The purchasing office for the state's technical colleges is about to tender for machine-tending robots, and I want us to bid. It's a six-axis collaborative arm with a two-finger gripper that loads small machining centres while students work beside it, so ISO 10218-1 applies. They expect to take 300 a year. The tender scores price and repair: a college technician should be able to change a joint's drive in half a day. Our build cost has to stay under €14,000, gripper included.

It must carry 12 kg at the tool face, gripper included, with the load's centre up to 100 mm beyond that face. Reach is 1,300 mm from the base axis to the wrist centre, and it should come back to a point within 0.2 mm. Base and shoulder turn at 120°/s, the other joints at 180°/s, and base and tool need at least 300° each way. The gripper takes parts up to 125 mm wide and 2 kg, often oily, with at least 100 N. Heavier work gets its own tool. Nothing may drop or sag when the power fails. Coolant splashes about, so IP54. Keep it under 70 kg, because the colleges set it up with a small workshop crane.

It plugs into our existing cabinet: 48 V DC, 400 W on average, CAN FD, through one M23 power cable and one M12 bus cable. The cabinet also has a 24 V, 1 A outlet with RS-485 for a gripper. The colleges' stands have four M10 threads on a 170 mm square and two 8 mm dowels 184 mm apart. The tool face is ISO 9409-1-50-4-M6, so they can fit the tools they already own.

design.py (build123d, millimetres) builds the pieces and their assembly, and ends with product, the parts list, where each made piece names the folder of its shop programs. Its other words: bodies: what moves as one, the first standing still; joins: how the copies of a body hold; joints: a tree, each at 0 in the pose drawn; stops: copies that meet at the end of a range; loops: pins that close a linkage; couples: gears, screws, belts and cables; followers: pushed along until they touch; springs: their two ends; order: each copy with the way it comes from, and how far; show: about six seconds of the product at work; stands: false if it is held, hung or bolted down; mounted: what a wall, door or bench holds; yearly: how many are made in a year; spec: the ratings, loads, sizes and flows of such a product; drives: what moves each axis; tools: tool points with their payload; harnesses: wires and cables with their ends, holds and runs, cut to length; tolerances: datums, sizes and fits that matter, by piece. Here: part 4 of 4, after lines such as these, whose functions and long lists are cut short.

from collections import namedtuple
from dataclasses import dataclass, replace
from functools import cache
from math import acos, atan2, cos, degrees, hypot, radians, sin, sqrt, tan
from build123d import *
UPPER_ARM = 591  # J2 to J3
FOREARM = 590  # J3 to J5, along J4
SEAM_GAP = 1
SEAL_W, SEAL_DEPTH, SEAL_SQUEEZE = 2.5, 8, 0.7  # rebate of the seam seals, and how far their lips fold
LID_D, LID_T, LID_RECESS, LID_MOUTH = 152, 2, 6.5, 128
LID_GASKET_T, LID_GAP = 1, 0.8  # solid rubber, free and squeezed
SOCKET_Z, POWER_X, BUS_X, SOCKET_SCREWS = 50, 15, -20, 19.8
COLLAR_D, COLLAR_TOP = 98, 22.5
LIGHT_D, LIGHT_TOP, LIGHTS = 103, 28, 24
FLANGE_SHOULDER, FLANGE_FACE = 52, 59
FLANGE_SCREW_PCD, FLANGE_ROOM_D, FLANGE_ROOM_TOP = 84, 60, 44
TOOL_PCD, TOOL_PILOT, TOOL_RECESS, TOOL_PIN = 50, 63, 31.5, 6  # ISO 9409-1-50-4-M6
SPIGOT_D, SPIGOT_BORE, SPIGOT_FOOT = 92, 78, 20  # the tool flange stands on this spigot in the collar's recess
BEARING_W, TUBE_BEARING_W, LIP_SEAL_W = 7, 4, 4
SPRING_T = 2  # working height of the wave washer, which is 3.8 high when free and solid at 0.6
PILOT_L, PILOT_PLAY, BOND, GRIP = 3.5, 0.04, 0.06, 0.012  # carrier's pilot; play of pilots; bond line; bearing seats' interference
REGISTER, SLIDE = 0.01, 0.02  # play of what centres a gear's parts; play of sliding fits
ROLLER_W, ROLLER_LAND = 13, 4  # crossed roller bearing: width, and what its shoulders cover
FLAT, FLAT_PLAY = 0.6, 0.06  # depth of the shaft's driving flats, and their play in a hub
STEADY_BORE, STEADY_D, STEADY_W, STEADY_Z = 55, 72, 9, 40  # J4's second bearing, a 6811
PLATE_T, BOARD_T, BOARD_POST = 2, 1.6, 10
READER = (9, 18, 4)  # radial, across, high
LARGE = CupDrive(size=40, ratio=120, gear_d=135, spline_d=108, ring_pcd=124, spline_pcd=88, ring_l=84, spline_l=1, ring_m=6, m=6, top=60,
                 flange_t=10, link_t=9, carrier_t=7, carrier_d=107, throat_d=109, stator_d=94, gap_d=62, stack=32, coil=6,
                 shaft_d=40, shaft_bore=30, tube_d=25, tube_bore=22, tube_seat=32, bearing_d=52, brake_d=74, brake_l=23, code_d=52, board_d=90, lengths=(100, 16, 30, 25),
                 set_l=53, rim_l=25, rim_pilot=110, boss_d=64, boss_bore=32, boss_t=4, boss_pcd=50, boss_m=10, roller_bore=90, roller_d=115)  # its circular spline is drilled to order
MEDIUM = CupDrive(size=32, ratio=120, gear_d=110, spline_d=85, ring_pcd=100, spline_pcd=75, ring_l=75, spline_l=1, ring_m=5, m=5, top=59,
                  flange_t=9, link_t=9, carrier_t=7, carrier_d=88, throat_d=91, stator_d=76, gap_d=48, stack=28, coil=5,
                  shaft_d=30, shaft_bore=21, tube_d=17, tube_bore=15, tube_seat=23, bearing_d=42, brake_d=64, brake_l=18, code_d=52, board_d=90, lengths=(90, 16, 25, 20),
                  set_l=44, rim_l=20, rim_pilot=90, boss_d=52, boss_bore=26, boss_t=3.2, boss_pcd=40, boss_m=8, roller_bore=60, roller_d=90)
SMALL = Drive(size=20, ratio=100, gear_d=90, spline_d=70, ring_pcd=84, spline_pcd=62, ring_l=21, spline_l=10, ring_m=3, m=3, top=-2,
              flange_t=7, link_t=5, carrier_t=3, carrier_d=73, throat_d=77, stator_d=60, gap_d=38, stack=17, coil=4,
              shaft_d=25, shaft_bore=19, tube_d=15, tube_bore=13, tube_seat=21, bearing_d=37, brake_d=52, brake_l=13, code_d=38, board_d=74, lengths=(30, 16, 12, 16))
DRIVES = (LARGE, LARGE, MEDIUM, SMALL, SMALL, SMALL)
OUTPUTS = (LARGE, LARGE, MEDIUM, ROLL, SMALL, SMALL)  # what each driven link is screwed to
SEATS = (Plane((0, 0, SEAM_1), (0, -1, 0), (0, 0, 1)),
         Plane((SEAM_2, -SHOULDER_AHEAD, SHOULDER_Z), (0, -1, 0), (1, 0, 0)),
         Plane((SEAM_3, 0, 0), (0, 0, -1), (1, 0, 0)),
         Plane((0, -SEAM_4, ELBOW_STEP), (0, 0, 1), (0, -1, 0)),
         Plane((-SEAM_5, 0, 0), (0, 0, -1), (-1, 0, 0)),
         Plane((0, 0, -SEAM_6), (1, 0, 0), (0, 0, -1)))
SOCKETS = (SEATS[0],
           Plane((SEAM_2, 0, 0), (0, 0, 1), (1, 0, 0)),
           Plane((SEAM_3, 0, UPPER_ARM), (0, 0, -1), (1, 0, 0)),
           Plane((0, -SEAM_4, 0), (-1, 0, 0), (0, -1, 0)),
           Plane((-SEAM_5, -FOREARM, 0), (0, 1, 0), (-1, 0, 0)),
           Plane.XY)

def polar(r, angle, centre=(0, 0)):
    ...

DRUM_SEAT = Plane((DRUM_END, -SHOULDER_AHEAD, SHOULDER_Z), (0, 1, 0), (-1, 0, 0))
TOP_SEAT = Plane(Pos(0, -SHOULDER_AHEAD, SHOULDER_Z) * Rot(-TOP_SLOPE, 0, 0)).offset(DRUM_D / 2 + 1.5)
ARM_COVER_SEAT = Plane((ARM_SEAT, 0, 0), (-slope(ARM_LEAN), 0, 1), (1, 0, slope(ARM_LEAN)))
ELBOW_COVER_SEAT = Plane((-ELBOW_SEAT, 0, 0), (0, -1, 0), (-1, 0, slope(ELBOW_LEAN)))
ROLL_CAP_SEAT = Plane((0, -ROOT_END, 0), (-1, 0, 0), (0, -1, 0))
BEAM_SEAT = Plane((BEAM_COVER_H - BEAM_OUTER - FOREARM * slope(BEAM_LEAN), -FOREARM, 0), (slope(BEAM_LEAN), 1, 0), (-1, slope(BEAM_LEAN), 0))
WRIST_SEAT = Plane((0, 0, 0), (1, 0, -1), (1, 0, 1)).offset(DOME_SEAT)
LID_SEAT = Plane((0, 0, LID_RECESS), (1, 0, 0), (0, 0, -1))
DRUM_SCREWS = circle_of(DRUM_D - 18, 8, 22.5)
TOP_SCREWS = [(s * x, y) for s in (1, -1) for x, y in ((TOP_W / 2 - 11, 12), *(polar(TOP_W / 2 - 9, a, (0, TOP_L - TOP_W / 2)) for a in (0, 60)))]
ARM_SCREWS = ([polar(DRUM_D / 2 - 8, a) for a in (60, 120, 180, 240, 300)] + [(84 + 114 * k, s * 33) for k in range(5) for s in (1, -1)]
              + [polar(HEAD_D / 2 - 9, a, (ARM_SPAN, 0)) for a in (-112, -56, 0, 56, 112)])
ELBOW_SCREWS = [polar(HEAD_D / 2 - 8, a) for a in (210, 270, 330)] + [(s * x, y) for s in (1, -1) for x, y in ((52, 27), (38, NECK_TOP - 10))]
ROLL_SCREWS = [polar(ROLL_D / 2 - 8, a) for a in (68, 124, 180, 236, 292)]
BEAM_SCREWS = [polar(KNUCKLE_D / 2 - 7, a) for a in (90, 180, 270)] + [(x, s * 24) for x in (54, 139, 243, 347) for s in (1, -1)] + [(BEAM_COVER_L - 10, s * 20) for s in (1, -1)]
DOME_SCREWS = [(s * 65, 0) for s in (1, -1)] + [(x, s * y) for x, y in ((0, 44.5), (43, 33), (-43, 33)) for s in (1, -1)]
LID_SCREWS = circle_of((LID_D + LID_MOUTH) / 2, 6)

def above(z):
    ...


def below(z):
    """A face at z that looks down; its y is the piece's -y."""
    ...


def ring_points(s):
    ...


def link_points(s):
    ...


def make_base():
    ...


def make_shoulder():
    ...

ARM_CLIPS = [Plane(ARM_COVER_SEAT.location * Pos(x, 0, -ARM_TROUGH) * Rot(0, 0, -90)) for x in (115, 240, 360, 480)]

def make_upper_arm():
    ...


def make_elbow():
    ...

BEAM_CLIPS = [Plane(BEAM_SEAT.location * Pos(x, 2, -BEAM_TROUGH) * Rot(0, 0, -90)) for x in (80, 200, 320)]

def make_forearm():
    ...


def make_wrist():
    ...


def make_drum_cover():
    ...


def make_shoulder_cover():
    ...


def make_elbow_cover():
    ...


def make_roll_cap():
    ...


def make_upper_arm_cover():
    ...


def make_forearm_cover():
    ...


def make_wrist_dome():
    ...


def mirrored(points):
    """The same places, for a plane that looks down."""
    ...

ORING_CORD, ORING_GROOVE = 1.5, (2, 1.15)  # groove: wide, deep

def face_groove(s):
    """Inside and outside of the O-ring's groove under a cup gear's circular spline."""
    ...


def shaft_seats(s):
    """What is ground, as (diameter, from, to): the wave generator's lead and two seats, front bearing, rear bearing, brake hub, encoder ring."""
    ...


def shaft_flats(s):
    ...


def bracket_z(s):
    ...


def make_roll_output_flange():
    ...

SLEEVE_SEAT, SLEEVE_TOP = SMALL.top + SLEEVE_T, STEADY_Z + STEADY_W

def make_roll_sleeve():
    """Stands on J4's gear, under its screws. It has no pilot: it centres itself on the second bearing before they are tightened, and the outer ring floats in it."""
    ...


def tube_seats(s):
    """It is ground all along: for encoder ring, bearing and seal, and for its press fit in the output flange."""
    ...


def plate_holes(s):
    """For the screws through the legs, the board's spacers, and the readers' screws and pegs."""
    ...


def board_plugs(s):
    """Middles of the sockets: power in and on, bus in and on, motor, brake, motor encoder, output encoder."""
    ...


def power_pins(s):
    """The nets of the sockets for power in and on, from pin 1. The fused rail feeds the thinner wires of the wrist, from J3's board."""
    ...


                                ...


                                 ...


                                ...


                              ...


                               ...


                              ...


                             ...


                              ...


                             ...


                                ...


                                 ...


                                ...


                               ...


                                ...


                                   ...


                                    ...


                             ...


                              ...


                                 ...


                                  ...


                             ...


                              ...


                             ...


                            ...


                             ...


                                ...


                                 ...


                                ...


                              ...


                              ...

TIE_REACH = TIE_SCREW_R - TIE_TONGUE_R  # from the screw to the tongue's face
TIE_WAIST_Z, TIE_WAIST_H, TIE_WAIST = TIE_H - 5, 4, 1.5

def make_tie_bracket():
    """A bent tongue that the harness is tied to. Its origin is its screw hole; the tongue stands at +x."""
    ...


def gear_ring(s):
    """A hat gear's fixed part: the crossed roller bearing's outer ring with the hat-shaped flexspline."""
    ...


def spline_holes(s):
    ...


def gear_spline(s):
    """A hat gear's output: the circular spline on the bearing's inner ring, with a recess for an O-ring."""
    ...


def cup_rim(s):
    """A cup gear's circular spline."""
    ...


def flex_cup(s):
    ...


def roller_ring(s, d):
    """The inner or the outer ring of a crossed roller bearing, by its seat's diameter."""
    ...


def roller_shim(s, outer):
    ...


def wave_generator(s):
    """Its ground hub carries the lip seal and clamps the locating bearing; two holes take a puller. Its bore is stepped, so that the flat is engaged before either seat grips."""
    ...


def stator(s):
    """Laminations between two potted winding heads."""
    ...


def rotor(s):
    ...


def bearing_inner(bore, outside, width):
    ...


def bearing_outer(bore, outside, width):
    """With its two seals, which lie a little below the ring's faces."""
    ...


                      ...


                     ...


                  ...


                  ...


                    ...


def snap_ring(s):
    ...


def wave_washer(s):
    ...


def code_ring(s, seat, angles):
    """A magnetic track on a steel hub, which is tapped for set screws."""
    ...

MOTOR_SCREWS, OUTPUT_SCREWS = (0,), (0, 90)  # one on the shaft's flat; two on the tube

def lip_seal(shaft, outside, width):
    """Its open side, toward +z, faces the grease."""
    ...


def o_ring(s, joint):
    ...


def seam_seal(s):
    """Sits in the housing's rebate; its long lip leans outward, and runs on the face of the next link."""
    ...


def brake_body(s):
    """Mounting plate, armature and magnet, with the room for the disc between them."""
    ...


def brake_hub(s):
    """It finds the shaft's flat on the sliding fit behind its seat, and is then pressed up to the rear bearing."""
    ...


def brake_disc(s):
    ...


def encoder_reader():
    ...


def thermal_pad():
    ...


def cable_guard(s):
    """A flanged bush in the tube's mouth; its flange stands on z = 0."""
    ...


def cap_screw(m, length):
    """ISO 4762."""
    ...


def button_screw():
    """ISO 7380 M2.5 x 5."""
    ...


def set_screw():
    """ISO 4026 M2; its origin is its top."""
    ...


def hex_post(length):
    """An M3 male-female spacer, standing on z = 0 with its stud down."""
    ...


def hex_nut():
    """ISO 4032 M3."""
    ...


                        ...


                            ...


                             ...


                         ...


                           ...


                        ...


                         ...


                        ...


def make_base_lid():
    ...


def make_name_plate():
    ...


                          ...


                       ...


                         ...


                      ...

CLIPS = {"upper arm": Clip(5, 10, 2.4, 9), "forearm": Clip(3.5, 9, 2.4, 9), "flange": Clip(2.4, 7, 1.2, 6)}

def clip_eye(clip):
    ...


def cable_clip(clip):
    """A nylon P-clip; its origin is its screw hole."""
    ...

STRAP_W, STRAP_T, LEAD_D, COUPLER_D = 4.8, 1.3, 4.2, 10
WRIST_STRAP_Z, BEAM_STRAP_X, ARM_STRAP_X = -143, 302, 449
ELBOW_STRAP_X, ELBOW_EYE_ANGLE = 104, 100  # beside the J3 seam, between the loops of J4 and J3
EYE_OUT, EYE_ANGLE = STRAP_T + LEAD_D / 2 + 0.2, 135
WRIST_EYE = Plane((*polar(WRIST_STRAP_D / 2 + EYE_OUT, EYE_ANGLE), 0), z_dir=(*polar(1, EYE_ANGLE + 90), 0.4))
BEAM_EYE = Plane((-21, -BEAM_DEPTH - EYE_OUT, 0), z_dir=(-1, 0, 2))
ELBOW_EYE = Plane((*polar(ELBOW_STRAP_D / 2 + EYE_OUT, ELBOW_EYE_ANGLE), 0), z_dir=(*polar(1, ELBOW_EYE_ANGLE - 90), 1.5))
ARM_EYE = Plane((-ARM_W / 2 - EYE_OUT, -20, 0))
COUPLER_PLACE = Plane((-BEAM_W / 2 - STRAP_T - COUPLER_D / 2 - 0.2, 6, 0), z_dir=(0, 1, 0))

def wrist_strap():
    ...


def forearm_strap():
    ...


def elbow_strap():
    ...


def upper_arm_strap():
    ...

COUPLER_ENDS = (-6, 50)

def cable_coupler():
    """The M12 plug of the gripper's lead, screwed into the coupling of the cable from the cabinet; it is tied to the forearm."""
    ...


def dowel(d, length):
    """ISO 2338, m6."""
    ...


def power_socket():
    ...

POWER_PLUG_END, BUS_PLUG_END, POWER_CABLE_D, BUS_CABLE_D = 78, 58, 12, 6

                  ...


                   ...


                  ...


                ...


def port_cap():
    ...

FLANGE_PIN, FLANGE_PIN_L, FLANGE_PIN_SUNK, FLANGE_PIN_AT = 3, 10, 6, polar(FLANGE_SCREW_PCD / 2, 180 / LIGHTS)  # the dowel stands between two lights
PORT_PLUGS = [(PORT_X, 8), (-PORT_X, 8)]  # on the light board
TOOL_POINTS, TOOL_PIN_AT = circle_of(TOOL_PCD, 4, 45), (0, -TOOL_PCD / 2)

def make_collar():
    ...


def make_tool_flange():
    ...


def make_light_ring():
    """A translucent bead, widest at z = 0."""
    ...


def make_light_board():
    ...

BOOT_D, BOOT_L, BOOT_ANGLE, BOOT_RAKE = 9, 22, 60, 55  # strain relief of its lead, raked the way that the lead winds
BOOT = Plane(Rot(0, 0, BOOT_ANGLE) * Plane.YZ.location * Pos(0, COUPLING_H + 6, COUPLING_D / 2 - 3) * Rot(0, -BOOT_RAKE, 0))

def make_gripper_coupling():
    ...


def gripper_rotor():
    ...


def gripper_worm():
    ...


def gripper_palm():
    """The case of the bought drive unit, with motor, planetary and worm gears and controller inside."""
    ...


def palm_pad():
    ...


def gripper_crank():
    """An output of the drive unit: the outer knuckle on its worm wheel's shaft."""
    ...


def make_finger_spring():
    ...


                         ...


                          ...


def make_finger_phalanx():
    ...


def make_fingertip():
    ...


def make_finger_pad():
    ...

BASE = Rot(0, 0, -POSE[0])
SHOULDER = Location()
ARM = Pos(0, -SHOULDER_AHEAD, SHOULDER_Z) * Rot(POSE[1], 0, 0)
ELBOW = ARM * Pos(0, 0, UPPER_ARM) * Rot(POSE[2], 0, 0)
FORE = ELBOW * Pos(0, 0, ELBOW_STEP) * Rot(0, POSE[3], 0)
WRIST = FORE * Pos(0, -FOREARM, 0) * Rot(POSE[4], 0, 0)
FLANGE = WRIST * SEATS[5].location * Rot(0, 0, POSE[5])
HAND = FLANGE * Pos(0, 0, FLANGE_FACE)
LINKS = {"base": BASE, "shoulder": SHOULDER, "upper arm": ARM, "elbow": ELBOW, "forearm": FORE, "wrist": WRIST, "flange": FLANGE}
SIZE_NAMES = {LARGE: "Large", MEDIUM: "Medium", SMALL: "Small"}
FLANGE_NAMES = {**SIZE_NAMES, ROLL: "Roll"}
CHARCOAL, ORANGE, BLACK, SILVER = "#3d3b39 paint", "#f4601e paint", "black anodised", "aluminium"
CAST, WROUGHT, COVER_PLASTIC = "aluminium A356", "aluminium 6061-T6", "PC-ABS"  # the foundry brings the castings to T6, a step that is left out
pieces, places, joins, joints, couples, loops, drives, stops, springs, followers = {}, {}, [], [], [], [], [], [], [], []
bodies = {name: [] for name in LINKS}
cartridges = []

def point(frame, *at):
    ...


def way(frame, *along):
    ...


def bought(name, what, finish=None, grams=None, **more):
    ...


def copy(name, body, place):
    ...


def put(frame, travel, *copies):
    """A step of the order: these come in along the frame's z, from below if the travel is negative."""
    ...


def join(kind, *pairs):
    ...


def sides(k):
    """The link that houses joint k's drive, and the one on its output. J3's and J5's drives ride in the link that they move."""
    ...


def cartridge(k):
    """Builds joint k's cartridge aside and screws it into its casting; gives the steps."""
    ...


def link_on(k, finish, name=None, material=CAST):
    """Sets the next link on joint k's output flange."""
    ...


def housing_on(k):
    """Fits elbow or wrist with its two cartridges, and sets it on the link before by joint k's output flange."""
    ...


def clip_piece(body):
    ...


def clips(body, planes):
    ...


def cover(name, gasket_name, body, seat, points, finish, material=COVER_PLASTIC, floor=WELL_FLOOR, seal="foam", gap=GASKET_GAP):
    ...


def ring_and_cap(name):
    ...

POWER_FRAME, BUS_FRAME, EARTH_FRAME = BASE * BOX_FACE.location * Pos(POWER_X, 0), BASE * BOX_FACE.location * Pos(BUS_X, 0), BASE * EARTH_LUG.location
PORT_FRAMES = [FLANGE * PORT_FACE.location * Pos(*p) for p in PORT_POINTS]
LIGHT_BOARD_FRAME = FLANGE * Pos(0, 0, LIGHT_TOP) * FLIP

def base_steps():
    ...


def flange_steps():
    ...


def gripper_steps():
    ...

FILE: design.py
WRIST_STRAP, ELBOW_STRAP = WRIST * Pos(0, 0, WRIST_STRAP_Z), ELBOW * Plane.YZ.offset(ELBOW_STRAP_X).location
BEAM_STRAP, ARM_STRAP = (link * seat.location * Plane.YZ.offset(x).location for link, seat, x in ((FORE, BEAM_SEAT, BEAM_STRAP_X), (ARM, ARM_COVER_SEAT, ARM_STRAP_X)))
COUPLER_FRAME = BEAM_STRAP * COUPLER_PLACE.location


def strap_steps():
    straps = [copy(bought(f"{body.capitalize()} cable tie", f"nylon cable tie {STRAP_W} x {length}", "black plastic", 3, material="PA6", flexible=True), body, frame)
              for body, frame, length in (("wrist", WRIST_STRAP, 390), ("forearm", BEAM_STRAP, 430), ("elbow", ELBOW_STRAP, 530), ("upper arm", ARM_STRAP, 530))]
    coupler = copy(bought("Cable coupler", "M12 cable plug and coupling, 5 poles", "chrome", 25), "forearm", COUPLER_FRAME)
    join("tie", *zip(straps, ("Wrist-1", "Forearm-1", "Elbow-1", "Upper arm-1")), (straps[1], coupler))
    return [put(COUPLER_FRAME, 20, coupler), *({"put": [strap], "in_place": "tied"} for strap in straps)]


order = [*base_steps(), *cartridge(0),
         *link_on(0, CHARCOAL), *cartridge(1),
         *link_on(1, CHARCOAL), *clips("upper arm", ARM_CLIPS), *housing_on(2),
         *link_on(3, ORANGE), *clips("forearm", BEAM_CLIPS), *housing_on(4),
         *link_on(5, SILVER, "Collar", WROUGHT), *flange_steps(),
         *cover("Base lid", "Base", "base", LID_SEAT, LID_SCREWS, SILVER, "aluminium 5052-H32", LID_T, "rubber NBR", LID_GAP),
         *cover("Drum cover", "Drum", "shoulder", DRUM_SEAT, DRUM_SCREWS, CHARCOAL),
         *cover("Shoulder cover", "Shoulder", "shoulder", TOP_SEAT, TOP_SCREWS, CHARCOAL),
         *cover("Upper arm cover", "Upper arm", "upper arm", ARM_COVER_SEAT, ARM_SCREWS, CHARCOAL), *ring_and_cap("Shoulder"), *ring_and_cap("Elbow"),
         *cover("Elbow cover", "Elbow", "elbow", ELBOW_COVER_SEAT, ELBOW_SCREWS, ORANGE),
         *cover("Roll cap", "Roll", "forearm", ROLL_CAP_SEAT, ROLL_SCREWS, ORANGE),
         *cover("Forearm cover", "Forearm", "forearm", BEAM_SEAT, BEAM_SCREWS, ORANGE),
         *cover("Wrist dome", "Wrist", "wrist", WRIST_SEAT, DOME_SCREWS, ORANGE),
         *gripper_steps(), *strap_steps()]


# ================================================================ wiring
# Three rails come from the cabinet through the M23 socket and run from drive board to drive board, on latched plugs:
#   +48V, 9 A mean, behind a contactor and a slow 20 A fuse, feeds the bridges (socket J5; 21 A at the rated torque of J1 and J2, 32 A at their peak).
#     A 10 A fuse on J3's board guards the wires of the wrist.
#   +48V_SAFE, 1.3 A, behind a safety relay and a 2 A fuse, is the only supply of the six brake coils (socket J6) and of the gate drivers' 12 V.
#   +48V_AUX, 0.7 A, behind a 2 A fuse and never switched, feeds controllers, encoders (5 V, sockets J7 and J8) and the flange. A stop leaves tool, lights and bus alive.
# The stop button on the pendant gives a stop of category 1: the drives ramp down at once, the safety relay opens +48V_SAFE after 0.5 s, and the contactor 0.15 s after that.
# No motor can feed +48V_SAFE, so the brakes close and the bridges go dead, whatever the controllers do. Each coil empties into a 36 V clamp, and its brake bites
# within 30 ms; a capacitor keeps the gate drivers alive for 100 ms, so that the motors hold the arm until then.
# The pendant's release key, which closes the relay alone, lets one brake at a time be freed with no power on the bridges. The output encoders count their turns without power.
# CAN FD comes through the M12 socket (CiA 303-1) from an isolated port, runs as a twisted pair from board to board, and ends in 120 ohms on the light board,
# which also makes 24 V (0.8 A) for the lights and the tool sockets. The gripper has its 24 V and RS-485 from the cabinet, by the cable outside.
# The cabinet, with the mains supply, its three fuses, relay, contactor and braking resistor, is a product of its own and left out
harnesses = []
# Wire size, wires a pole and the amps of the fuse before them, to J1 to J6. All are fine-stranded PTFE wires, made to be twisted.
TRUNK = 3 * [(18, 3, 20)] + 3 * [(20, 2, 10)]
SAFE_FUSE, AUX_FUSE, AUX_GAUGE, TWIST_SLACK = 2, 2, 24, 1.02


def lead(on, frame, at, out, row=(0, 1, 0)):
    return {"on": on, "by": "lead", "at": point(frame, *at), "out": way(frame, *out), "row": way(frame, *row)}


def plug(k, ref):
    return {"board": cartridges[k]["board"], "ref": ref}


def over(k, ref, height, toward=(0, 0)):
    """A point over a drive board, half way from one of its sockets to another place."""
    x, y = board_plugs(DRIVES[k])[ref]
    return point(cartridges[k]["board_frame"], (x + toward[0]) / 2, (y + toward[1]) / 2, height)


def harness(name, after, ends, runs, wires, holds=None, **more):
    harnesses.append({"name": name, "after": after, "ends": ends, "holds": holds or {}, "runs": runs, "wires": wires, **more})


def pin_to_pin(nets, size, colours, amps, a="a", b="b"):
    return [[net, f"{a}.{k}", f"{b}.{k}", f"{size} {colour}", amps] for k, (net, colour) in enumerate(zip(nets.split(), colours.split()), 1)]


def cartridge_leads(k):
    """Motor, brake and both readers come with leads, which turn through the notch into their own board."""
    s, c, joint = DRIVES[k], cartridges[k], f"J{k + 1}"
    board, after, notch = c["board_frame"], c["board"], s.code_d / 2 + 9
    amps, length = {LARGE: (21, 175), MEDIUM: (15, 165), SMALL: (5, 120)}[s]  # amps at rated torque
    rim, (size, count, height) = notch + 5, ("AWG16 PTFE flex", 2, 44) if s.cup else ("AWG20 silicone", 1, 30)  # Mega-Fit with two contacts a phase, or JST VH
    phases = pin_to_pin(2 * "PHASE_W PHASE_V PHASE_U " if s.cup else "PHASE_U PHASE_V PHASE_W", size, count * "red white black ", amps / count)
    harness(f"{joint} motor", after, {"a": lead(c["stator"], c["frame"], (s.lead_r, 0, s.coil_end), (0, 0, -1)), "b": plug(k, "J5")},
            [["a", length, point(board, rim, 0, 0), point(board, rim - 2, 2, height - 10), over(k, "J5", height, (rim, 0)), "b"]], phases)
    harness(f"{joint} brake", after, {"a": lead(c["brake"], c["frame"], (s.brake_d / 2 - 2.5, 0, s.back - s.brake_l), (0, 0, -1)), "b": plug(k, "J6")},
            [["a", 52, point(board, notch, 0, 0), over(k, "J6", 18, (notch, 0)), "b"]], pin_to_pin("+48V_SAFE BRAKE", "AWG26 PTFE", "red blue", 0.2))
    for n, (name, ref, side), (reader, frame) in zip((1, 2), (("motor", "J7", -1), ("output", "J8", 1)), c["readers"]):
        ends = {"a": lead(reader, frame, (0, -READER[1] / 2, READER[2] / 2), (0, -1, 0), (1, 0, 0)), "b": {**plug(k, ref), "keyed": "each lead reaches its own side only"}}
        harness(f"{joint} {name} encoder", after, ends, [["a", 55, point(board, notch + 2, 4.5 * side, 0), over(k, ref, 17, (notch + 2, 4 * side)), "b"]],
                pin_to_pin(f"+5V GND SCK{n} MISO{n} MOSI{n} CS{n}", "AWG30 PTFE", "red black yellow green blue white", 0.1))


def ties(k, which=""):
    """The ties at the two ends of a cable tube."""
    return {f"{which}{end}": {"tie": bracket, "at": point(frame, TIE_REACH + (3 if DRIVES[k].cup else 2.2), 0, TIE_WAIST_Z), "along": way(frame)}
            for end, (bracket, frame) in zip(("rear", "front"), cartridges[k]["ties"])}


def clip_hold(body, n, frame):
    return {"by": f"{clip_piece(body)}-{n}", "at": point(frame, *clip_eye(CLIPS[body])), "along": way(frame, 0, 1, 0)}


def clip_holds(body, planes):
    return {f"clip {n}": clip_hold(body, n, LINKS[body] * plane.location) for n, plane in enumerate(planes, 1)}


def pins_of(k, ref, net):
    return [n for n, name in enumerate(power_pins(DRIVES[k])[ref].split(), 1) if name == net]


def power_wires(k):
    """To joint k's board, from the M23 socket or from the board before."""
    gauge, count, fuse = TRUNK[k]
    feed = "+48V_FUSED" if k and fuse < TRUNK[k - 1][2] else "+48V"
    rails = (("GND", "GND", 1, gauge, "black", count, fuse), (feed, "+48V", 2, gauge, "red", count, fuse), ("+48V_SAFE", "+48V_SAFE", 4, 22, "orange", 1, SAFE_FUSE),
             ("+48V_AUX", "+48V_AUX", 5, AUX_GAUGE, "violet", 1, AUX_FUSE))
    return [[net if start == net else f"{start}>{net}", f"a.{pins_of(k - 1, 'J2', start)[n] if k else pole}", f"b.{pins_of(k, 'J1', net)[n]}", f"AWG{size} PTFE flex {colour}", round(amps / wires, 1)]
            for start, net, pole, size, colour, wires, amps in rails for n in range(wires)]


BUS_WIRES = pin_to_pin("CANH CANL", "AWG26 PTFE flex", "yellow green", 0.05, "bus a", "bus b")
SOCKETS_OF = {"power": ("J1", "J2"), "bus": ("J3", "J4")}  # in, on


def trunk_plug(k, ref):
    """Its housing goes on once the wires are threaded. A Micro-Fit contact bears 7 A on AWG18."""
    return {**plug(k, ref), "fitted_in_place": True, **({"amps": 7, "keyed": "marked IN and ON"} if ref in SOCKETS_OF["power"] else {})}


def twisted(*via):
    return {"via": list(via), "cover": "twisted"}


def tails(k, end, hold):
    """The power wires and the bus pair arch from their sockets to the tie on a drive board; end is a for the sockets that lead on, b for those that lead in."""
    power, bus = (refs[end == "a"] for refs in SOCKETS_OF.values())
    return [[end, 58, over(k, power, 36), hold], twisted(f"bus {end}", 68, over(k, bus, 35), hold)]


def twist_length(k):
    return round(TWIST_SLACK * (bracket_z(OUTPUTS[k]) - DRIVES[k].board + BOARD_T + 2 * TIE_WAIST_Z))


def trunk(k, after, runs, holds=None):
    """The power wires and the bus pair, from joint k's board to the next. The pair is twisted by itself first, and then laid up with the others."""
    ends = {f"{name}{end}": trunk_plug(k + n, refs[1 - n]) for name, refs in zip(("", "bus "), SOCKETS_OF.values()) for n, end in enumerate("ab")}
    harness(f"J{k + 1} to J{k + 2}", after, ends, runs, power_wires(k + 1) + BUS_WIRES, holds)


def long_trunk(k, after, body, planes, *via):
    """Out through joint k's tube, along a link, and in through the next tube."""
    trunk(k, after, [*tails(k, "a", "rear"), twisted("rear", twist_length(k), "front", *via, "next front", twist_length(k + 1), "next rear"), *tails(k + 1, "b", "next rear")],
          {**ties(k), **clip_holds(body, planes), **ties(k + 1, "next ")})


for k in range(6):
    cartridge_leads(k)

harness("Supply", "@J1 cartridge",  # the three wires of a pole fill one 4 mm2 contact
        {"a": {**lead("Power socket-1", POWER_FRAME, (0, 0, -14), (0, 0, -1), (1, 0, 0)), "by": "solder", "after": "Power socket-1"}, "b": trunk_plug(0, "J1"),
         "earth": {"on": "Earth screw-1", "by": "ring M4", "at": point(EARTH_FRAME), "out": way(EARTH_FRAME, -1, 0, 0), "row": way(EARTH_FRAME)}},
        [["a", 120, point(BASE, POWER_X, 60, 32), point(BASE, POWER_X, 30, 20), "b"], ["a", 145, point(BASE, 5, 60, 28), point(BASE, -15, 20, 17), "earth"]],
        power_wires(0) + [["PE", "a.3", "earth.1", "2.5 mm2 green-yellow"]])
harness("Bus", "@J1 cartridge", {"a": lead("Bus socket-1", BUS_FRAME, (0, 0, -10), (0, 0, -1), (1, 0, 0)), "b": plug(0, "J3")},
        [twisted("a", 110, point(BASE, 0, 55, 39), "b")],
        [[net, f"a.{pole}", *rest] for pole, (net, _, *rest) in zip((4, 5, 3), pin_to_pin("CANH CANL GND", "AWG26 PTFE", "yellow green black", 0.05))])
trunk(0, "@J2 cartridge", [*tails(0, "a", "rear"), twisted("rear", twist_length(0), "front"), ["front", 150, point(SHOULDER, -15, -25, 312), point(SHOULDER, -28, -75, 314), "b"],
                           twisted("front", 125, point(SHOULDER, -5, -25, 310), point(SHOULDER, -8, -65, 310), "bus b")], ties(0))
long_trunk(1, "@elbow", "upper arm", ARM_CLIPS, 137, point(ARM, 271, 5, 25), point(ARM, 280, 10, 65), "clip 1", 126, "clip 2", 121, "clip 3", 121, "clip 4",
           129, point(ARM, 226, 10, UPPER_ARM - 60), point(ARM, 218, 4, UPPER_ARM - 15))
trunk(2, "@J4 cartridge", [["a", 140, point(ELBOW, -42, 20, 45), point(ELBOW, -20, 22, 105), "b"], twisted("bus a", 70, point(ELBOW, -28, 0, 50), "bus b")])
long_trunk(3, "@wrist", "forearm", BEAM_CLIPS, 222, point(FORE, -14, -209, 0), point(FORE, -45, -198, 0), point(FORE, -110, -192, 0), point(FORE, -148, -220, 4), "clip 3", 121, "clip 2", 121, "clip 1",
           100, point(FORE, -197, 25 - FOREARM, 3))
trunk(4, "@J6 cartridge", [["a", 120, point(WRIST, 6, 16, 0), "b"], twisted("bus a", 145, point(WRIST, 8, -22, 10), "bus b")])
harness("J6 to flange", "Collar-1", {"a": trunk_plug(5, "J2"), "bus a": trunk_plug(5, "J4"), "light": {"board": "Light board-1", "ref": "J1"}},
        [*tails(5, "a", "rear"), twisted("rear", 160, point(FLANGE, 2, -2, 12), point(FLANGE, -5, -8, 19), "clip", 85, *(point(FLANGE, *polar(19, angle), 18) for angle in (110, 50, -10)), "light")],
        [[net, f"a.{pins_of(5, 'J2', net)[0]}", f"light.{pin}", f"AWG{AUX_GAUGE} PTFE flex {colour}", AUX_FUSE] for pin, (net, colour) in enumerate((("+48V_AUX", "violet"), ("GND", "black")), 1)]
        + [[net, start, f"light.{pin}", *wire] for pin, (net, start, _, *wire) in enumerate(BUS_WIRES, 3)],
        {"rear": ties(5)["rear"], "clip": clip_hold("flange", 1, cartridges[5]["ties"][1][1])})
for n, (frame, nets) in enumerate(zip(PORT_FRAMES, ("+24V A GND B", "+24V TOOL_IN GND TOOL_OUT")), 1):
    harness(f"Tool socket {n}", f"Tool socket-{n}", {"a": lead(f"Tool socket-{n}", frame, (0, 0, -8), (0, 0, -1), (1, 0, 0)), "b": {"board": "Light board-1", "ref": f"J{n + 1}", "keyed": "marked 1 and 2"}},
            [["a", 80, point(LIGHT_BOARD_FRAME, 2.2 * PORT_PLUGS[n - 1][0], 5, -9), point(LIGHT_BOARD_FRAME, 1.7 * PORT_PLUGS[n - 1][0], -8, -11), "b"]], pin_to_pin(nets, "AWG26 PTFE", "brown white blue black", 0.6))


def eye(body, frame, place):
    return {"by": f"{body} cable tie-1", "at": point(frame * place.location), "along": way(frame * place.location)}


def gripper_cable(name, ends, holds, via):
    cores = [[net, str(pin), str(pin), colour, amps] for pin, (net, colour, amps) in enumerate((("+24V", "red", 1), ("GND", "black", 1), ("A", "white", 0.05), ("B", "green", 0.05), ("COM", "grey", 0.05)), 1)]
    harness(name, "Upper arm cable tie-1", dict(zip("ab", ends)), [["a", *via, "b"]], [], holds, cables=[{"kind": "5x0.14 robot cable", "d": LEAD_D, "from": "a", "to": "b", "cores": cores}])


# The gripper's cable is tied on outside. Its loops are lengthened to give J3 to J6 their whole ranges; from the shoulder it hangs free to the cabinet
LEAD_WRAP, LEAD_WRAP_R, LEAD_RISE = 320, 100, 15  # J6's loop lies round the flange like a clock spring, behind the fingers
ROUND_FLANGE = [point(WRIST_STRAP, *polar(LEAD_WRAP_R, EYE_ANGLE - LEAD_WRAP * k / 7), -LEAD_RISE * k) for k in range(6, 0, -1)]
UNDER_WRIST = [point(WRIST, *at) for at in ((-58, 8, -118), (-60, -20, -72), (-62, -52, -25), (-100, -60, 5), (-150, -58, 55), (-122, -7, 134), (-75, 65, 185), (-70, 135, 175), (-100, 185, 125))]
ELBOW_LOOP = [point(ARM, *at) for at in ((255, -165, 371), (215, -140, 316), (140, -110, 306), (95, -20, 321), (80, 50, 401), (75, 15, 481), (75, -70, 496), (85, -100, 561))]
OVER_ELBOW = [point(ARM, *at) for at in ((125, 10, 663), (150, 70, 631), (190, 80, 550))]
gripper_cable("Gripper lead", (lead("Gripper palm-1", HAND * BOOT.location, (0, 0, BOOT_L), (0, 0, 1)), lead("Cable coupler-1", COUPLER_FRAME, (0, 0, COUPLER_ENDS[0]), (0, 0, -1))),
              {"wrist": eye("Wrist", WRIST_STRAP, WRIST_EYE), "forearm": eye("Forearm", BEAM_STRAP, BEAM_EYE)}, [555, *ROUND_FLANGE, "wrist", 830, *UNDER_WRIST, "forearm", 75])
gripper_cable("Gripper cable", (lead("Cable coupler-1", COUPLER_FRAME, (0, 0, COUPLER_ENDS[1]), (0, 0, 1)), {"by": "open", "body": "upper arm", "at": point(ARM, 262, 88, -100), "out": way(ARM)}),
              {"elbow": eye("Elbow", ELBOW_STRAP, ELBOW_EYE), "upper arm": eye("Upper arm", ARM_STRAP, ARM_EYE)},
              [815, *ELBOW_LOOP, "elbow", 401, *OVER_ELBOW, "upper arm", 555, point(ARM, 255, 75, 100)])
for name, frame, by, end, kind, d, cores in (
        ("Power", POWER_FRAME, "M23 6", POWER_PLUG_END, "5x4 cable", POWER_CABLE_D,
         [["GND", "1", "1", "blue", TRUNK[0][2]], ["+48V", "2", "2", "brown", TRUNK[0][2]], ["PE", "3", "3", "green-yellow", 0], ["+48V_SAFE", "4", "4", "black", SAFE_FUSE],
          ["+48V_AUX", "5", "5", "grey", AUX_FUSE]]),
        ("Bus", BUS_FRAME, "M12 5", BUS_PLUG_END, "3x0.34 screened twisted pair cable", BUS_CABLE_D,  # the screen lies on pin 1 and on the plug's shell
         [["GND", "3", "3", "black", 0.05], ["CANH", "4", "4", "white", 0.05], ["CANL", "5", "5", "blue", 0.05]])):
    harness(f"{name} cable", f"{name} plug-1",
            {"plug": {"on": f"{name} socket-1", "drawn": f"{name} plug-1", "by": by, "at": point(frame, 0, 0, end), "out": way(frame)},
             "cabinet": {"by": "open", "at": point(frame, 0, SOCKET_Z - d / 2 - 1, end + 200), "out": way(frame, 0, 0, -1)}},
            [["plug", 206, "cabinet"]], [], cables=[{"kind": kind, "d": d, "from": "cabinet", "to": "plug", "cores": cores}])


def placed(name, shape):
    return [place * shape for place in places[name]]


if __name__ == "__main__":
    assembly = Compound(children=[
        *placed("Base", make_base()),  # Base
        *placed("Name plate", make_name_plate()),  # Name plate
        *placed("Large motor carrier", make_large_motor_carrier()),  # Large motor carrier
        *placed("Large end shield", make_large_end_shield()),  # Large end shield
        *placed("Large rotor shaft", make_large_rotor_shaft()),  # Large rotor shaft
        *placed("Large output flange", make_large_output_flange()),  # Large output flange
        *placed("Large cable tube", make_large_cable_tube()),  # Large cable tube
        *placed("Large encoder plate", make_large_encoder_plate()),  # Large encoder plate
        *placed("Large drive board", make_large_drive_board()),  # Large drive board
        *placed("Tie bracket", make_tie_bracket()),  # Tie bracket
        *placed("Large gear housing", make_large_gear_housing()),  # Large gear housing
        *placed("Large bearing retainer", make_large_bearing_retainer()),  # Large bearing retainer
        *placed("Large clamp disc", make_large_clamp_disc()),  # Large clamp disc
        *placed("Large cup clamp ring", make_large_cup_clamp_ring()),  # Large cup clamp ring
        *placed("Large heat post", make_large_heat_post()),  # Large heat post
        *placed("Shoulder", make_shoulder()),  # Shoulder
        *placed("Upper arm", make_upper_arm()),  # Upper arm
        *placed("Elbow", make_elbow()),  # Elbow
        *placed("Medium motor carrier", make_medium_motor_carrier()),  # Medium motor carrier
        *placed("Medium end shield", make_medium_end_shield()),  # Medium end shield
        *placed("Medium rotor shaft", make_medium_rotor_shaft()),  # Medium rotor shaft
        *placed("Medium output flange", make_medium_output_flange()),  # Medium output flange
        *placed("Medium cable tube", make_medium_cable_tube()),  # Medium cable tube
        *placed("Medium encoder plate", make_medium_encoder_plate()),  # Medium encoder plate
        *placed("Medium gear housing", make_medium_gear_housing()),  # Medium gear housing
        *placed("Medium bearing retainer", make_medium_bearing_retainer()),  # Medium bearing retainer
        *placed("Medium clamp disc", make_medium_clamp_disc()),  # Medium clamp disc
        *placed("Medium cup clamp ring", make_medium_cup_clamp_ring()),  # Medium cup clamp ring
        *placed("Medium heat post", make_medium_heat_post()),  # Medium heat post
        *placed("Small motor carrier", make_small_motor_carrier()),  # Small motor carrier
        *placed("Small end shield", make_small_end_shield()),  # Small end shield
        *placed("Small rotor shaft", make_small_rotor_shaft()),  # Small rotor shaft
        *placed("Small output flange", make_small_output_flange()),  # Small output flange
        *placed("Small cable tube", make_small_cable_tube()),  # Small cable tube
        *placed("Small encoder plate", make_small_encoder_plate()),  # Small encoder plate
        *placed("Small drive board", make_small_drive_board()),  # Small drive board
        *placed("Roll output flange", make_roll_output_flange()),  # Roll output flange
        *placed("Roll sleeve", make_roll_sleeve()),  # Roll sleeve
        *placed("Forearm", make_forearm()),  # Forearm
        *placed("Wrist", make_wrist()),  # Wrist
        *placed("Collar", make_collar()),  # Collar
        *placed("Tool flange", make_tool_flange()),  # Tool flange
        *placed("Light ring", make_light_ring()),  # Light ring
        *placed("Light board", make_light_board()),  # Light board
        *placed("Base gasket", make_base_gasket()),  # Base gasket
        *placed("Base lid", make_base_lid()),  # Base lid
        *placed("Drum gasket", make_drum_gasket()),  # Drum gasket
        *placed("Drum cover", make_drum_cover()),  # Drum cover
        *placed("Shoulder gasket", make_shoulder_gasket()),  # Shoulder gasket
        *placed("Shoulder cover", make_shoulder_cover()),  # Shoulder cover
        *placed("Upper arm gasket", make_upper_arm_gasket()),  # Upper arm gasket
        *placed("Upper arm cover", make_upper_arm_cover()),  # Upper arm cover
        *placed("Shoulder ring", make_shoulder_ring()),  # Shoulder ring
        *placed("Shoulder cap", make_shoulder_cap()),  # Shoulder cap
        *placed("Elbow ring", make_elbow_ring()),  # Elbow ring
        *placed("Elbow cap", make_elbow_cap()),  # Elbow cap
        *placed("Elbow gasket", make_elbow_gasket()),  # Elbow gasket
        *placed("Elbow cover", make_elbow_cover()),  # Elbow cover
        *placed("Roll gasket", make_roll_gasket()),  # Roll gasket
        *placed("Roll cap", make_roll_cap()),  # Roll cap
        *placed("Forearm gasket", make_forearm_gasket()),  # Forearm gasket

        *placed("Forearm cover", make_forearm_cover()),  # Forearm cover
        *placed("Wrist gasket", make_wrist_gasket()),  # Wrist gasket
        *placed("Wrist dome", make_wrist_dome()),  # Wrist dome
        *placed("Outer finger", make_outer_finger()),  # Outer finger
        *placed("Finger spring", make_finger_spring()),  # Finger spring
        *placed("Inner knuckle", make_inner_knuckle()),  # Inner knuckle
        *placed("Finger phalanx", make_finger_phalanx()),  # Finger phalanx
        *placed("Fingertip", make_fingertip()),  # Fingertip
        *placed("Finger pad", make_finger_pad()),  # Finger pad
        *placed("Gripper coupling", make_gripper_coupling()),  # Gripper coupling
        *placed("Power socket", power_socket()),  # Power socket
        *placed("Bus socket", bus_socket()),  # Bus socket
        *placed("Power plug", power_plug()),  # Power plug
        *placed("Bus plug", bus_plug()),  # Bus plug
        *placed("Earth screw", cap_screw(4, 8)),  # Earth screw
        *placed("Name plate screw", button_screw()),  # Name plate screw
        *placed("Large circular spline", cup_rim(LARGE)),  # Large circular spline
        *placed("Large flexspline", flex_cup(LARGE)),  # Large flexspline
        *placed("Large wave generator", wave_generator(LARGE)),  # Large wave generator
        *placed("Large output bearing inner ring", roller_ring(LARGE, LARGE.roller_bore)),  # Large output bearing inner ring
        *placed("Large output bearing outer ring", roller_ring(LARGE, LARGE.roller_d)),  # Large output bearing outer ring
        *placed("Large stator", stator(LARGE)),  # Large stator
        *placed("Large rotor", rotor(LARGE)),  # Large rotor
        *placed("Large brake", brake_body(LARGE)),  # Large brake
        *placed("Large brake disc", brake_disc(LARGE)),  # Large brake disc
        *placed("Large brake hub", brake_hub(LARGE)),  # Large brake hub
        *placed("Large bearing inner ring", bearing_inner(*motor_bearing(LARGE))),  # Large bearing inner ring
        *placed("Large bearing outer ring", bearing_outer(*motor_bearing(LARGE))),  # Large bearing outer ring
        *placed("Large wave washer", wave_washer(LARGE)),  # Large wave washer
        *placed("Large snap ring", snap_ring(LARGE)),  # Large snap ring
        *placed("Large lip seal", lip_seal(*gear_seal(LARGE))),  # Large lip seal
        *placed("Large tube seal", lip_seal(*tube_seal(LARGE))),  # Large tube seal
        *placed("Large output seal", lip_seal(*output_seal(LARGE))),  # Large output seal
        *placed("Large carrier O-ring", o_ring(LARGE, "carrier")),  # Large carrier O-ring
        *placed("Large housing O-ring", o_ring(LARGE, "housing")),  # Large housing O-ring
        *placed("Large retainer O-ring", o_ring(LARGE, "retainer")),  # Large retainer O-ring
        *placed("Large tube bearing inner ring", bearing_inner(*tube_bearing(LARGE))),  # Large tube bearing inner ring
        *placed("Large tube bearing outer ring", bearing_outer(*tube_bearing(LARGE))),  # Large tube bearing outer ring
        *placed("Large outer shim", roller_shim(LARGE, outer=True)),  # Large outer shim
        *placed("Large inner shim", roller_shim(LARGE, outer=False)),  # Large inner shim
        *placed("Large seam seal", seam_seal(LARGE)),  # Large seam seal
        *placed("Large motor encoder ring", code_ring(LARGE, LARGE.stub_d, MOTOR_SCREWS)),  # Large motor encoder ring
        *placed("Large output encoder ring", code_ring(LARGE, LARGE.tube_d, OUTPUT_SCREWS)),  # Large output encoder ring
        *placed("Motor encoder reader", encoder_reader()),  # Motor encoder reader
        *placed("Output encoder reader", encoder_reader()),  # Output encoder reader
        *placed("Thermal pad", thermal_pad()),  # Thermal pad
        *placed("Set screw M2x3, thread lock", set_screw()),  # Set screw M2x3, thread lock
        *placed("Large cable guard", cable_guard(LARGE)),  # Large cable guard
        *placed("Nut M3", hex_nut()),  # Nut M3
        *placed("Upper arm cable clip", cable_clip(CLIPS["upper arm"])),  # Upper arm cable clip
        *placed("Forearm cable clip", cable_clip(CLIPS["forearm"])),  # Forearm cable clip
        *placed("Flange cable clip", cable_clip(CLIPS["flange"])),  # Flange cable clip
        *placed("Medium circular spline", cup_rim(MEDIUM)),  # Medium circular spline
        *placed("Medium flexspline", flex_cup(MEDIUM)),  # Medium flexspline
        *placed("Medium wave generator", wave_generator(MEDIUM)),  # Medium wave generator
        *placed("Medium output bearing inner ring", roller_ring(MEDIUM, MEDIUM.roller_bore)),  # Medium output bearing inner ring
        *placed("Medium output bearing outer ring", roller_ring(MEDIUM, MEDIUM.roller_d)),  # Medium output bearing outer ring
        *placed("Medium stator", stator(MEDIUM)),  # Medium stator
        *placed("Medium rotor", rotor(MEDIUM)),  # Medium rotor
        *placed("Medium brake", brake_body(MEDIUM)),  # Medium brake
        *placed("Medium brake disc", brake_disc(MEDIUM)),  # Medium brake disc
        *placed("Medium brake hub", brake_hub(MEDIUM)),  # Medium brake hub
        *placed("Medium bearing inner ring", bearing_inner(*motor_bearing(MEDIUM))),  # Medium bearing inner ring
        *placed("Medium bearing outer ring", bearing_outer(*motor_bearing(MEDIUM))),  # Medium bearing outer ring
        *placed("Medium wave washer", wave_washer(MEDIUM)),  # Medium wave washer
        *placed("Medium snap ring", snap_ring(MEDIUM)),  # Medium snap ring
        *placed("Medium lip seal", lip_seal(*gear_seal(MEDIUM))),  # Medium lip seal
        *placed("Medium tube seal", lip_seal(*tube_seal(MEDIUM))),  # Medium tube seal
        *placed("Medium output seal", lip_seal(*output_seal(MEDIUM))),  # Medium output seal
        *placed("Medium carrier O-ring", o_ring(MEDIUM, "carrier")),  # Medium carrier O-ring
        *placed("Medium housing O-ring", o_ring(MEDIUM, "housing")),  # Medium housing O-ring
        *placed("Medium retainer O-ring", o_ring(MEDIUM, "retainer")),  # Medium retainer O-ring
        *placed("Medium tube bearing inner ring", bearing_inner(*tube_bearing(MEDIUM))),  # Medium tube bearing inner ring
        *placed("Medium tube bearing outer ring", bearing_outer(*tube_bearing(MEDIUM))),  # Medium tube bearing outer ring
        *placed("Medium outer shim", roller_shim(MEDIUM, outer=True)),  # Medium outer shim
        *placed("Medium inner shim", roller_shim(MEDIUM, outer=False)),  # Medium inner shim
        *placed("Medium seam seal", seam_seal(MEDIUM)),  # Medium seam seal
        *placed("Medium motor encoder ring", code_ring(MEDIUM, MEDIUM.stub_d, MOTOR_SCREWS)),  # Medium motor encoder ring
        *placed("Medium output encoder ring", code_ring(MEDIUM, MEDIUM.tube_d, OUTPUT_SCREWS)),  # Medium output encoder ring
        *placed("Medium cable guard", cable_guard(MEDIUM)),  # Medium cable guard
        *placed("Small flexspline and outer ring", gear_ring(SMALL)),  # Small flexspline and outer ring
        *placed("Small circular spline", gear_spline(SMALL)),  # Small circular spline
        *placed("Small wave generator", wave_generator(SMALL)),  # Small wave generator
        *placed("Small carrier O-ring", o_ring(SMALL, "carrier")),  # Small carrier O-ring
        *placed("Small flange O-ring", o_ring(SMALL, "flange")),  # Small flange O-ring
        *placed("Roll bearing inner ring", bearing_inner(STEADY_BORE, STEADY_D, STEADY_W)),  # Roll bearing inner ring
        *placed("Roll bearing outer ring", bearing_outer(STEADY_BORE, STEADY_D, STEADY_W)),  # Roll bearing outer ring
        *placed("Small stator", stator(SMALL)),  # Small stator
        *placed("Small rotor", rotor(SMALL)),  # Small rotor
        *placed("Small brake", brake_body(SMALL)),  # Small brake
        *placed("Small brake disc", brake_disc(SMALL)),  # Small brake disc
        *placed("Small brake hub", brake_hub(SMALL)),  # Small brake hub
        *placed("Small bearing inner ring", bearing_inner(*motor_bearing(SMALL))),  # Small bearing inner ring
        *placed("Small bearing outer ring", bearing_outer(*motor_bearing(SMALL))),  # Small bearing outer ring
        *placed("Small wave washer", wave_washer(SMALL)),  # Small wave washer
        *placed("Small snap ring", snap_ring(SMALL)),  # Small snap ring
        *placed("Small lip seal", lip_seal(*gear_seal(SMALL))),  # Small lip seal
        *placed("Small tube seal", lip_seal(*tube_seal(SMALL))),  # Small tube seal
        *placed("Small tube bearing inner ring", bearing_inner(*tube_bearing(SMALL))),  # Small tube bearing inner ring
        *placed("Small tube bearing outer ring", bearing_outer(*tube_bearing(SMALL))),  # Small tube bearing outer ring
        *placed("Small seam seal", seam_seal(SMALL)),  # Small seam seal
        *placed("Small motor encoder ring", code_ring(SMALL, SMALL.stub_d, MOTOR_SCREWS)),  # Small motor encoder ring
        *placed("Small output encoder ring", code_ring(SMALL, SMALL.tube_d, OUTPUT_SCREWS)),  # Small output encoder ring
        *placed("Small cable guard", cable_guard(SMALL)),  # Small cable guard
        *placed("Tool socket", tool_socket()),  # Tool socket
        *placed("Socket cap", port_cap()),  # Socket cap
        *placed("Gripper palm", gripper_palm()),  # Gripper palm
        *placed("Gripper rotor", gripper_rotor()),  # Gripper rotor
        *placed("Gripper worm", gripper_worm()),  # Gripper worm
        *placed("Palm pad", palm_pad()),  # Palm pad
        *placed("Outer knuckle", gripper_crank()),  # Outer knuckle
        *placed("Wrist cable tie", wrist_strap()),  # Wrist cable tie
        *placed("Forearm cable tie", forearm_strap()),  # Forearm cable tie
        *placed("Elbow cable tie", elbow_strap()),  # Elbow cable tie
        *placed("Upper arm cable tie", upper_arm_strap()),  # Upper arm cable tie
        *placed("Cable coupler", cable_coupler()),  # Cable coupler
        *placed("Spacer M3x10", hex_post(10)),  # Spacer M3x10
        *placed("Dowel 3x10", dowel(3, 10)),  # Dowel 3x10
        *placed("Dowel 4x12", dowel(4, 12)),  # Dowel 4x12
        *placed("Dowel 4x28", dowel(4, 28)),  # Dowel 4x28
        *placed("Dowel 4x35", dowel(4, 35)),  # Dowel 4x35
        *placed("Dowel 5x14", dowel(5, 14)),  # Dowel 5x14
        *placed("Dowel 6x14", dowel(6, 14)),  # Dowel 6x14
        *placed("Screw M2x6, thread lock", cap_screw(2, 6)),  # Screw M2x6, thread lock
        *placed("Screw M2.5x8", cap_screw(2.5, 8)),  # Screw M2.5x8
        *placed("Screw M3x6, thread lock", cap_screw(3, 6)),  # Screw M3x6, thread lock
        *placed("Screw M3x8", cap_screw(3, 8)),  # Screw M3x8
        *placed("Screw M3x10, thread lock", cap_screw(3, 10)),  # Screw M3x10, thread lock
        *placed("Screw M3x12, thread lock", cap_screw(3, 12)),  # Screw M3x12, thread lock
        *placed("Screw M3x16, thread lock", cap_screw(3, 16)),  # Screw M3x16, thread lock
        *placed("Screw M3x20, thread lock", cap_screw(3, 20)),  # Screw M3x20, thread lock
        *placed("Screw M3x25, thread lock", cap_screw(3, 25)),  # Screw M3x25, thread lock
        *placed("Screw M3x30, thread lock", cap_screw(3, 30)),  # Screw M3x30, thread lock
        *placed("Screw M3x35, thread lock", cap_screw(3, 35)),  # Screw M3x35, thread lock
        *placed("Screw M4x16, thread lock", cap_screw(4, 16)),  # Screw M4x16, thread lock
        *placed("Screw M5x12, thread lock", cap_screw(5, 12)),  # Screw M5x12, thread lock
        *placed("Screw M5x16, thread lock", cap_screw(5, 16)),  # Screw M5x16, thread lock
        *placed("Screw M5x35, thread lock", cap_screw(5, 35)),  # Screw M5x35, thread lock
        *placed("Screw M5x90, thread lock", cap_screw(5, 90)),  # Screw M5x90, thread lock
        *placed("Screw M6x16, thread lock", cap_screw(6, 16)),  # Screw M6x16, thread lock
        *placed("Screw M6x100, thread lock", cap_screw(6, 100)),  # Screw M6x100, thread lock
        *placed("Screw M8x25, thread lock", cap_screw(8, 25)),  # Screw M8x25, thread lock
        *placed("Screw M10x30, thread lock", cap_screw(10, 30)),  # Screw M10x30, thread lock
    ])

# ================================================================ what is held closer than ISO 2768-mK
RUN_OUT = 0.03  # of turned pilots and bearing seats
tolerances = {}


def hold(name, *features):
    tolerances.setdefault(name, {"general": "ISO 2768-mK", "features": []})["features"] += features


def fit(d, z, size, position, ra=0.8, on=Plane.XY):
    return {"at": point(on.location, 0, d / 2, z), "size": size, "position": position, "ra": ra}


def level(d, z, place, on=Plane.XY):
    """A face square to the axis, by a diameter that lies on it, between its holes."""
    return {"at": point(on.location, *polar(d / 2, 33.75), z), "place": place}


def pin_hole(face, at, size="H7"):
    return {"at": point(face.location, *at, -1), "size": size, "position": 0.05}


def bolt_circle(face, points):
    """Holes that run true to their register; face is a plane a little inside them."""
    return [{"at": point(face.location, *p), "position": 0.15} for p in points]


# Every face in the chain that sets a seam is held to 0.05, so that the seal's lip keeps 0.3 of its squeeze at least.
for k, (s, o) in enumerate(zip(DRIVES, OUTPUTS)):
    housing, link = (body.capitalize().replace("Flange", "Collar") for body, _ in sides(k))
    hold(housing, fit(s.gear_d, s.seat + 2, "H7", 0.1, 1.6, SEATS[k]), *bolt_circle(SEATS[k].offset(s.seat - 2), ring_points(s)),
         level(s.gear_d + 8, 0, 0.05, SEATS[k]), level(s.gear_d + 3, -SEAL_DEPTH, 0.05, SEATS[k]), level(s.ring_pcd, s.seat, 0.05, SEATS[k]))
    hold(link, fit(o.spline_d, o.face - 2, "H7", 0.1, 1.6, SOCKETS[k]), *bolt_circle(SOCKETS[k].offset(o.face + 2), link_points(o)),
         level(s.gear_d + 5, SEAM_GAP, 0.05, SOCKETS[k]), level(o.spline_pcd, o.face, 0.05, SOCKETS[k]))
for o, size in FLANGE_NAMES.items():
    hold(f"{size} output flange", fit(o.spline_d - o.play, o.face - 2, "h7", 0.05, 1.6), fit((o.boss_bore if o.cup else o.flex_d + 4) - REGISTER, o.hub_end + 1, "h6", RUN_OUT),
         fit(o.tube_d, o.hub_end + 3, "H6", RUN_OUT), level(o.spline_pcd, o.face, 0.05), *bolt_circle(above(o.face - 2), link_points(o)),
         level(o.roller_bore + ROLLER_LAND, o.roller_top, 0.05) if o.cup else level(SMALL.spline_pcd, o.spline_top, 0.05))
for s, size in SIZE_NAMES.items():
    hold(f"{size} motor carrier", fit(s.register - REGISTER, s.bottom + PILOT_L - 0.7, "h6", RUN_OUT), fit(s.bearing_d, s.shoulder + 3, "H6", RUN_OUT), fit(s.stator_d + BOND, s.stack_top - 5, "H7", 0.04, 1.6),
         level(s.bearing_d - 2, s.shoulder, 0.05), level(s.shield_pcd, s.carrier_end, 0.05), level(s.ring_pcd, s.seat, 0.05), level(s.ring_pcd, s.bottom, 0.05),
         *bolt_circle(above(s.bottom - 2), ring_points(s)))
    hold(f"{size} end shield", fit(s.stator_d + BOND - SLIDE, s.rear_bearing - 2, "h7", RUN_OUT), fit(s.bearing_d, s.rear_bearing - 3, "H6", RUN_OUT),
         fit(s.leg_bore - SLIDE, s.back + 1, "h7", RUN_OUT, 1.6), level(s.bearing_d - 3, s.rear_bearing - BEARING_W - SPRING_T, 0.05))
    pegs = plate_holes(s)[-1]
    hold(f"{size} encoder plate", fit(s.leg_bore, s.back + 1, "H8", RUN_OUT, 1.6), *(pin_hole(pegs.plane, at) for at in pegs.points))
    hold(f"{size} rotor shaft", *(fit(d, (z0 + z1) / 2, "h5", 0.01, 0.4) for d, z0, z1 in shaft_seats(s)), fit(s.tube_seat - GRIP, s.plate + 2, "JS6", RUN_OUT), fit(s.tube_seat, s.cam_top - 2, "H8", 0.05, 1.6),
         level(s.shaft_d + 1.2, s.shoulder, 0.05), level(s.shaft_d + 1.2, s.rear_bearing, 0.05),
         *({"at": [s.stub_d / 2 - FLAT, 0, (z0 + z1) / 2], "place": FLAT_PLAY / 2} for z0, z1 in shaft_flats(s)))
    hold(f"{size} cable tube", *(fit(d, (z0 + z1) / 2, "h5", 0.01, 0.4) for d, z0, z1 in tube_seats(s)))
    if s.cup:
        land, bore, _ = output_seal(s)
        hold(f"{size} motor carrier", level(sum(face_groove(s)) / 2, s.bottom - ORING_GROOVE[1], 0.05))
        hold(f"{size} output flange", fit(s.roller_bore + GRIP, s.roller + 6, "js6", RUN_OUT), fit(land, s.top - 4, "h9", RUN_OUT, 0.4), level(s.roller_bore - 3, s.hub_face, 0.05))
        hold(f"{size} gear housing", fit(s.roller_d, s.roller + 6, "H6", RUN_OUT), fit(s.rim_pilot + REGISTER, s.rim_top + 2, "H6", RUN_OUT),
             level(s.roller_d - ROLLER_LAND, s.roller, 0.05), level(s.ring_pcd, s.housing_top, 0.05), level(s.ring_pcd, s.rim_top, 0.05))
        hold(f"{size} bearing retainer", fit(s.roller_d - PILOT_PLAY, s.retainer_foot + 0.6, "h7", RUN_OUT, 1.6), fit(bore, s.top - 4, "H8", RUN_OUT, 1.6))
hold("Roll output flange", fit(STEADY_BORE + GRIP, STEADY_Z + 4, "js6", RUN_OUT), *bolt_circle(above(SMALL.face - 2), spline_holes(SMALL).points))
hold("Roll sleeve", fit(STEADY_D, STEADY_Z + 4, "H6", RUN_OUT), *bolt_circle(above(SLEEVE_SEAT - 2), ring_points(SMALL)))
hold("Collar", fit(SPIGOT_D, SPIGOT_FOOT + 1, "H7", RUN_OUT, 1.6), level(FLANGE_SCREW_PCD, SPIGOT_FOOT, 0.03), level(COLLAR_D - 3, COLLAR_TOP, 0.05), pin_hole(above(SPIGOT_FOOT), FLANGE_PIN_AT))
hold("Tool flange", fit(TOOL_PILOT - 0.02, FLANGE_FACE - 3, [-0.026, 0.02], 0.04, 1.6), fit(TOOL_RECESS, FLANGE_FACE - 3, "H7", 0.04, 1.6),  # 63 h8, 31.5 H7 and 6 H7 of ISO 9409-1
     pin_hole(above(FLANGE_FACE), TOOL_PIN_AT), fit(SPIGOT_D - SLIDE, SPIGOT_FOOT + 1, "h7", RUN_OUT, 1.6), pin_hole(below(SPIGOT_FOOT), *mirrored([FLANGE_PIN_AT]), "H11"),
     level(FLANGE_SCREW_PCD, SPIGOT_FOOT, 0.03), level(COLLAR_D - 3, LIGHT_TOP, 0.05), level(TOOL_RECESS + 6, FLANGE_FACE, 0.03))

product = {
    "name": "Six-axis collaborative robot arm with a two-finger gripper",
    "yearly": 300,
    "pieces": pieces, "bodies": bodies, "joins": joins, "joints": joints, "couples": couples, "loops": loops, "stops": stops, "springs": springs, "followers": followers, "drives": drives,
    "tools": [{"on": "Tool flange-1", "at": point(HAND), "payload_kg": 12}],
    "order": order,
    "harnesses": harnesses,
    "tolerances": tolerances,
    "show": [{"move": {"J1": -20, "J2": 28, "J3": -30, "J5": 25, "right finger": 20}, "seconds": 1.2},
             {"move": {"right finger": -14}, "seconds": 0.6},
             {"move": {"J2": -12, "J3": -8, "J4": 20, "J5": 0}, "seconds": 0.8},
             {"move": {"J1": 100, "J2": 20, "J3": -25, "J4": 80, "J5": -45, "J6": 100}, "seconds": 1.6},
             {"move": {"right finger": 20}, "seconds": 0.6},
             {"move": {"J1": 0, "J2": 0, "J3": 0, "J4": 0, "J5": 0, "J6": 0, "right finger": 0}, "seconds": 1.6}],
    "stands": False, "mounted": ["Base-1"],
    "spec": {"grams": 54000, "volts": 48, "watts": 400, "ip": 54, "mates": [["Tool flange-1", "PCD 50"]]},  # 53 kg, and 1 kg of gripper
}
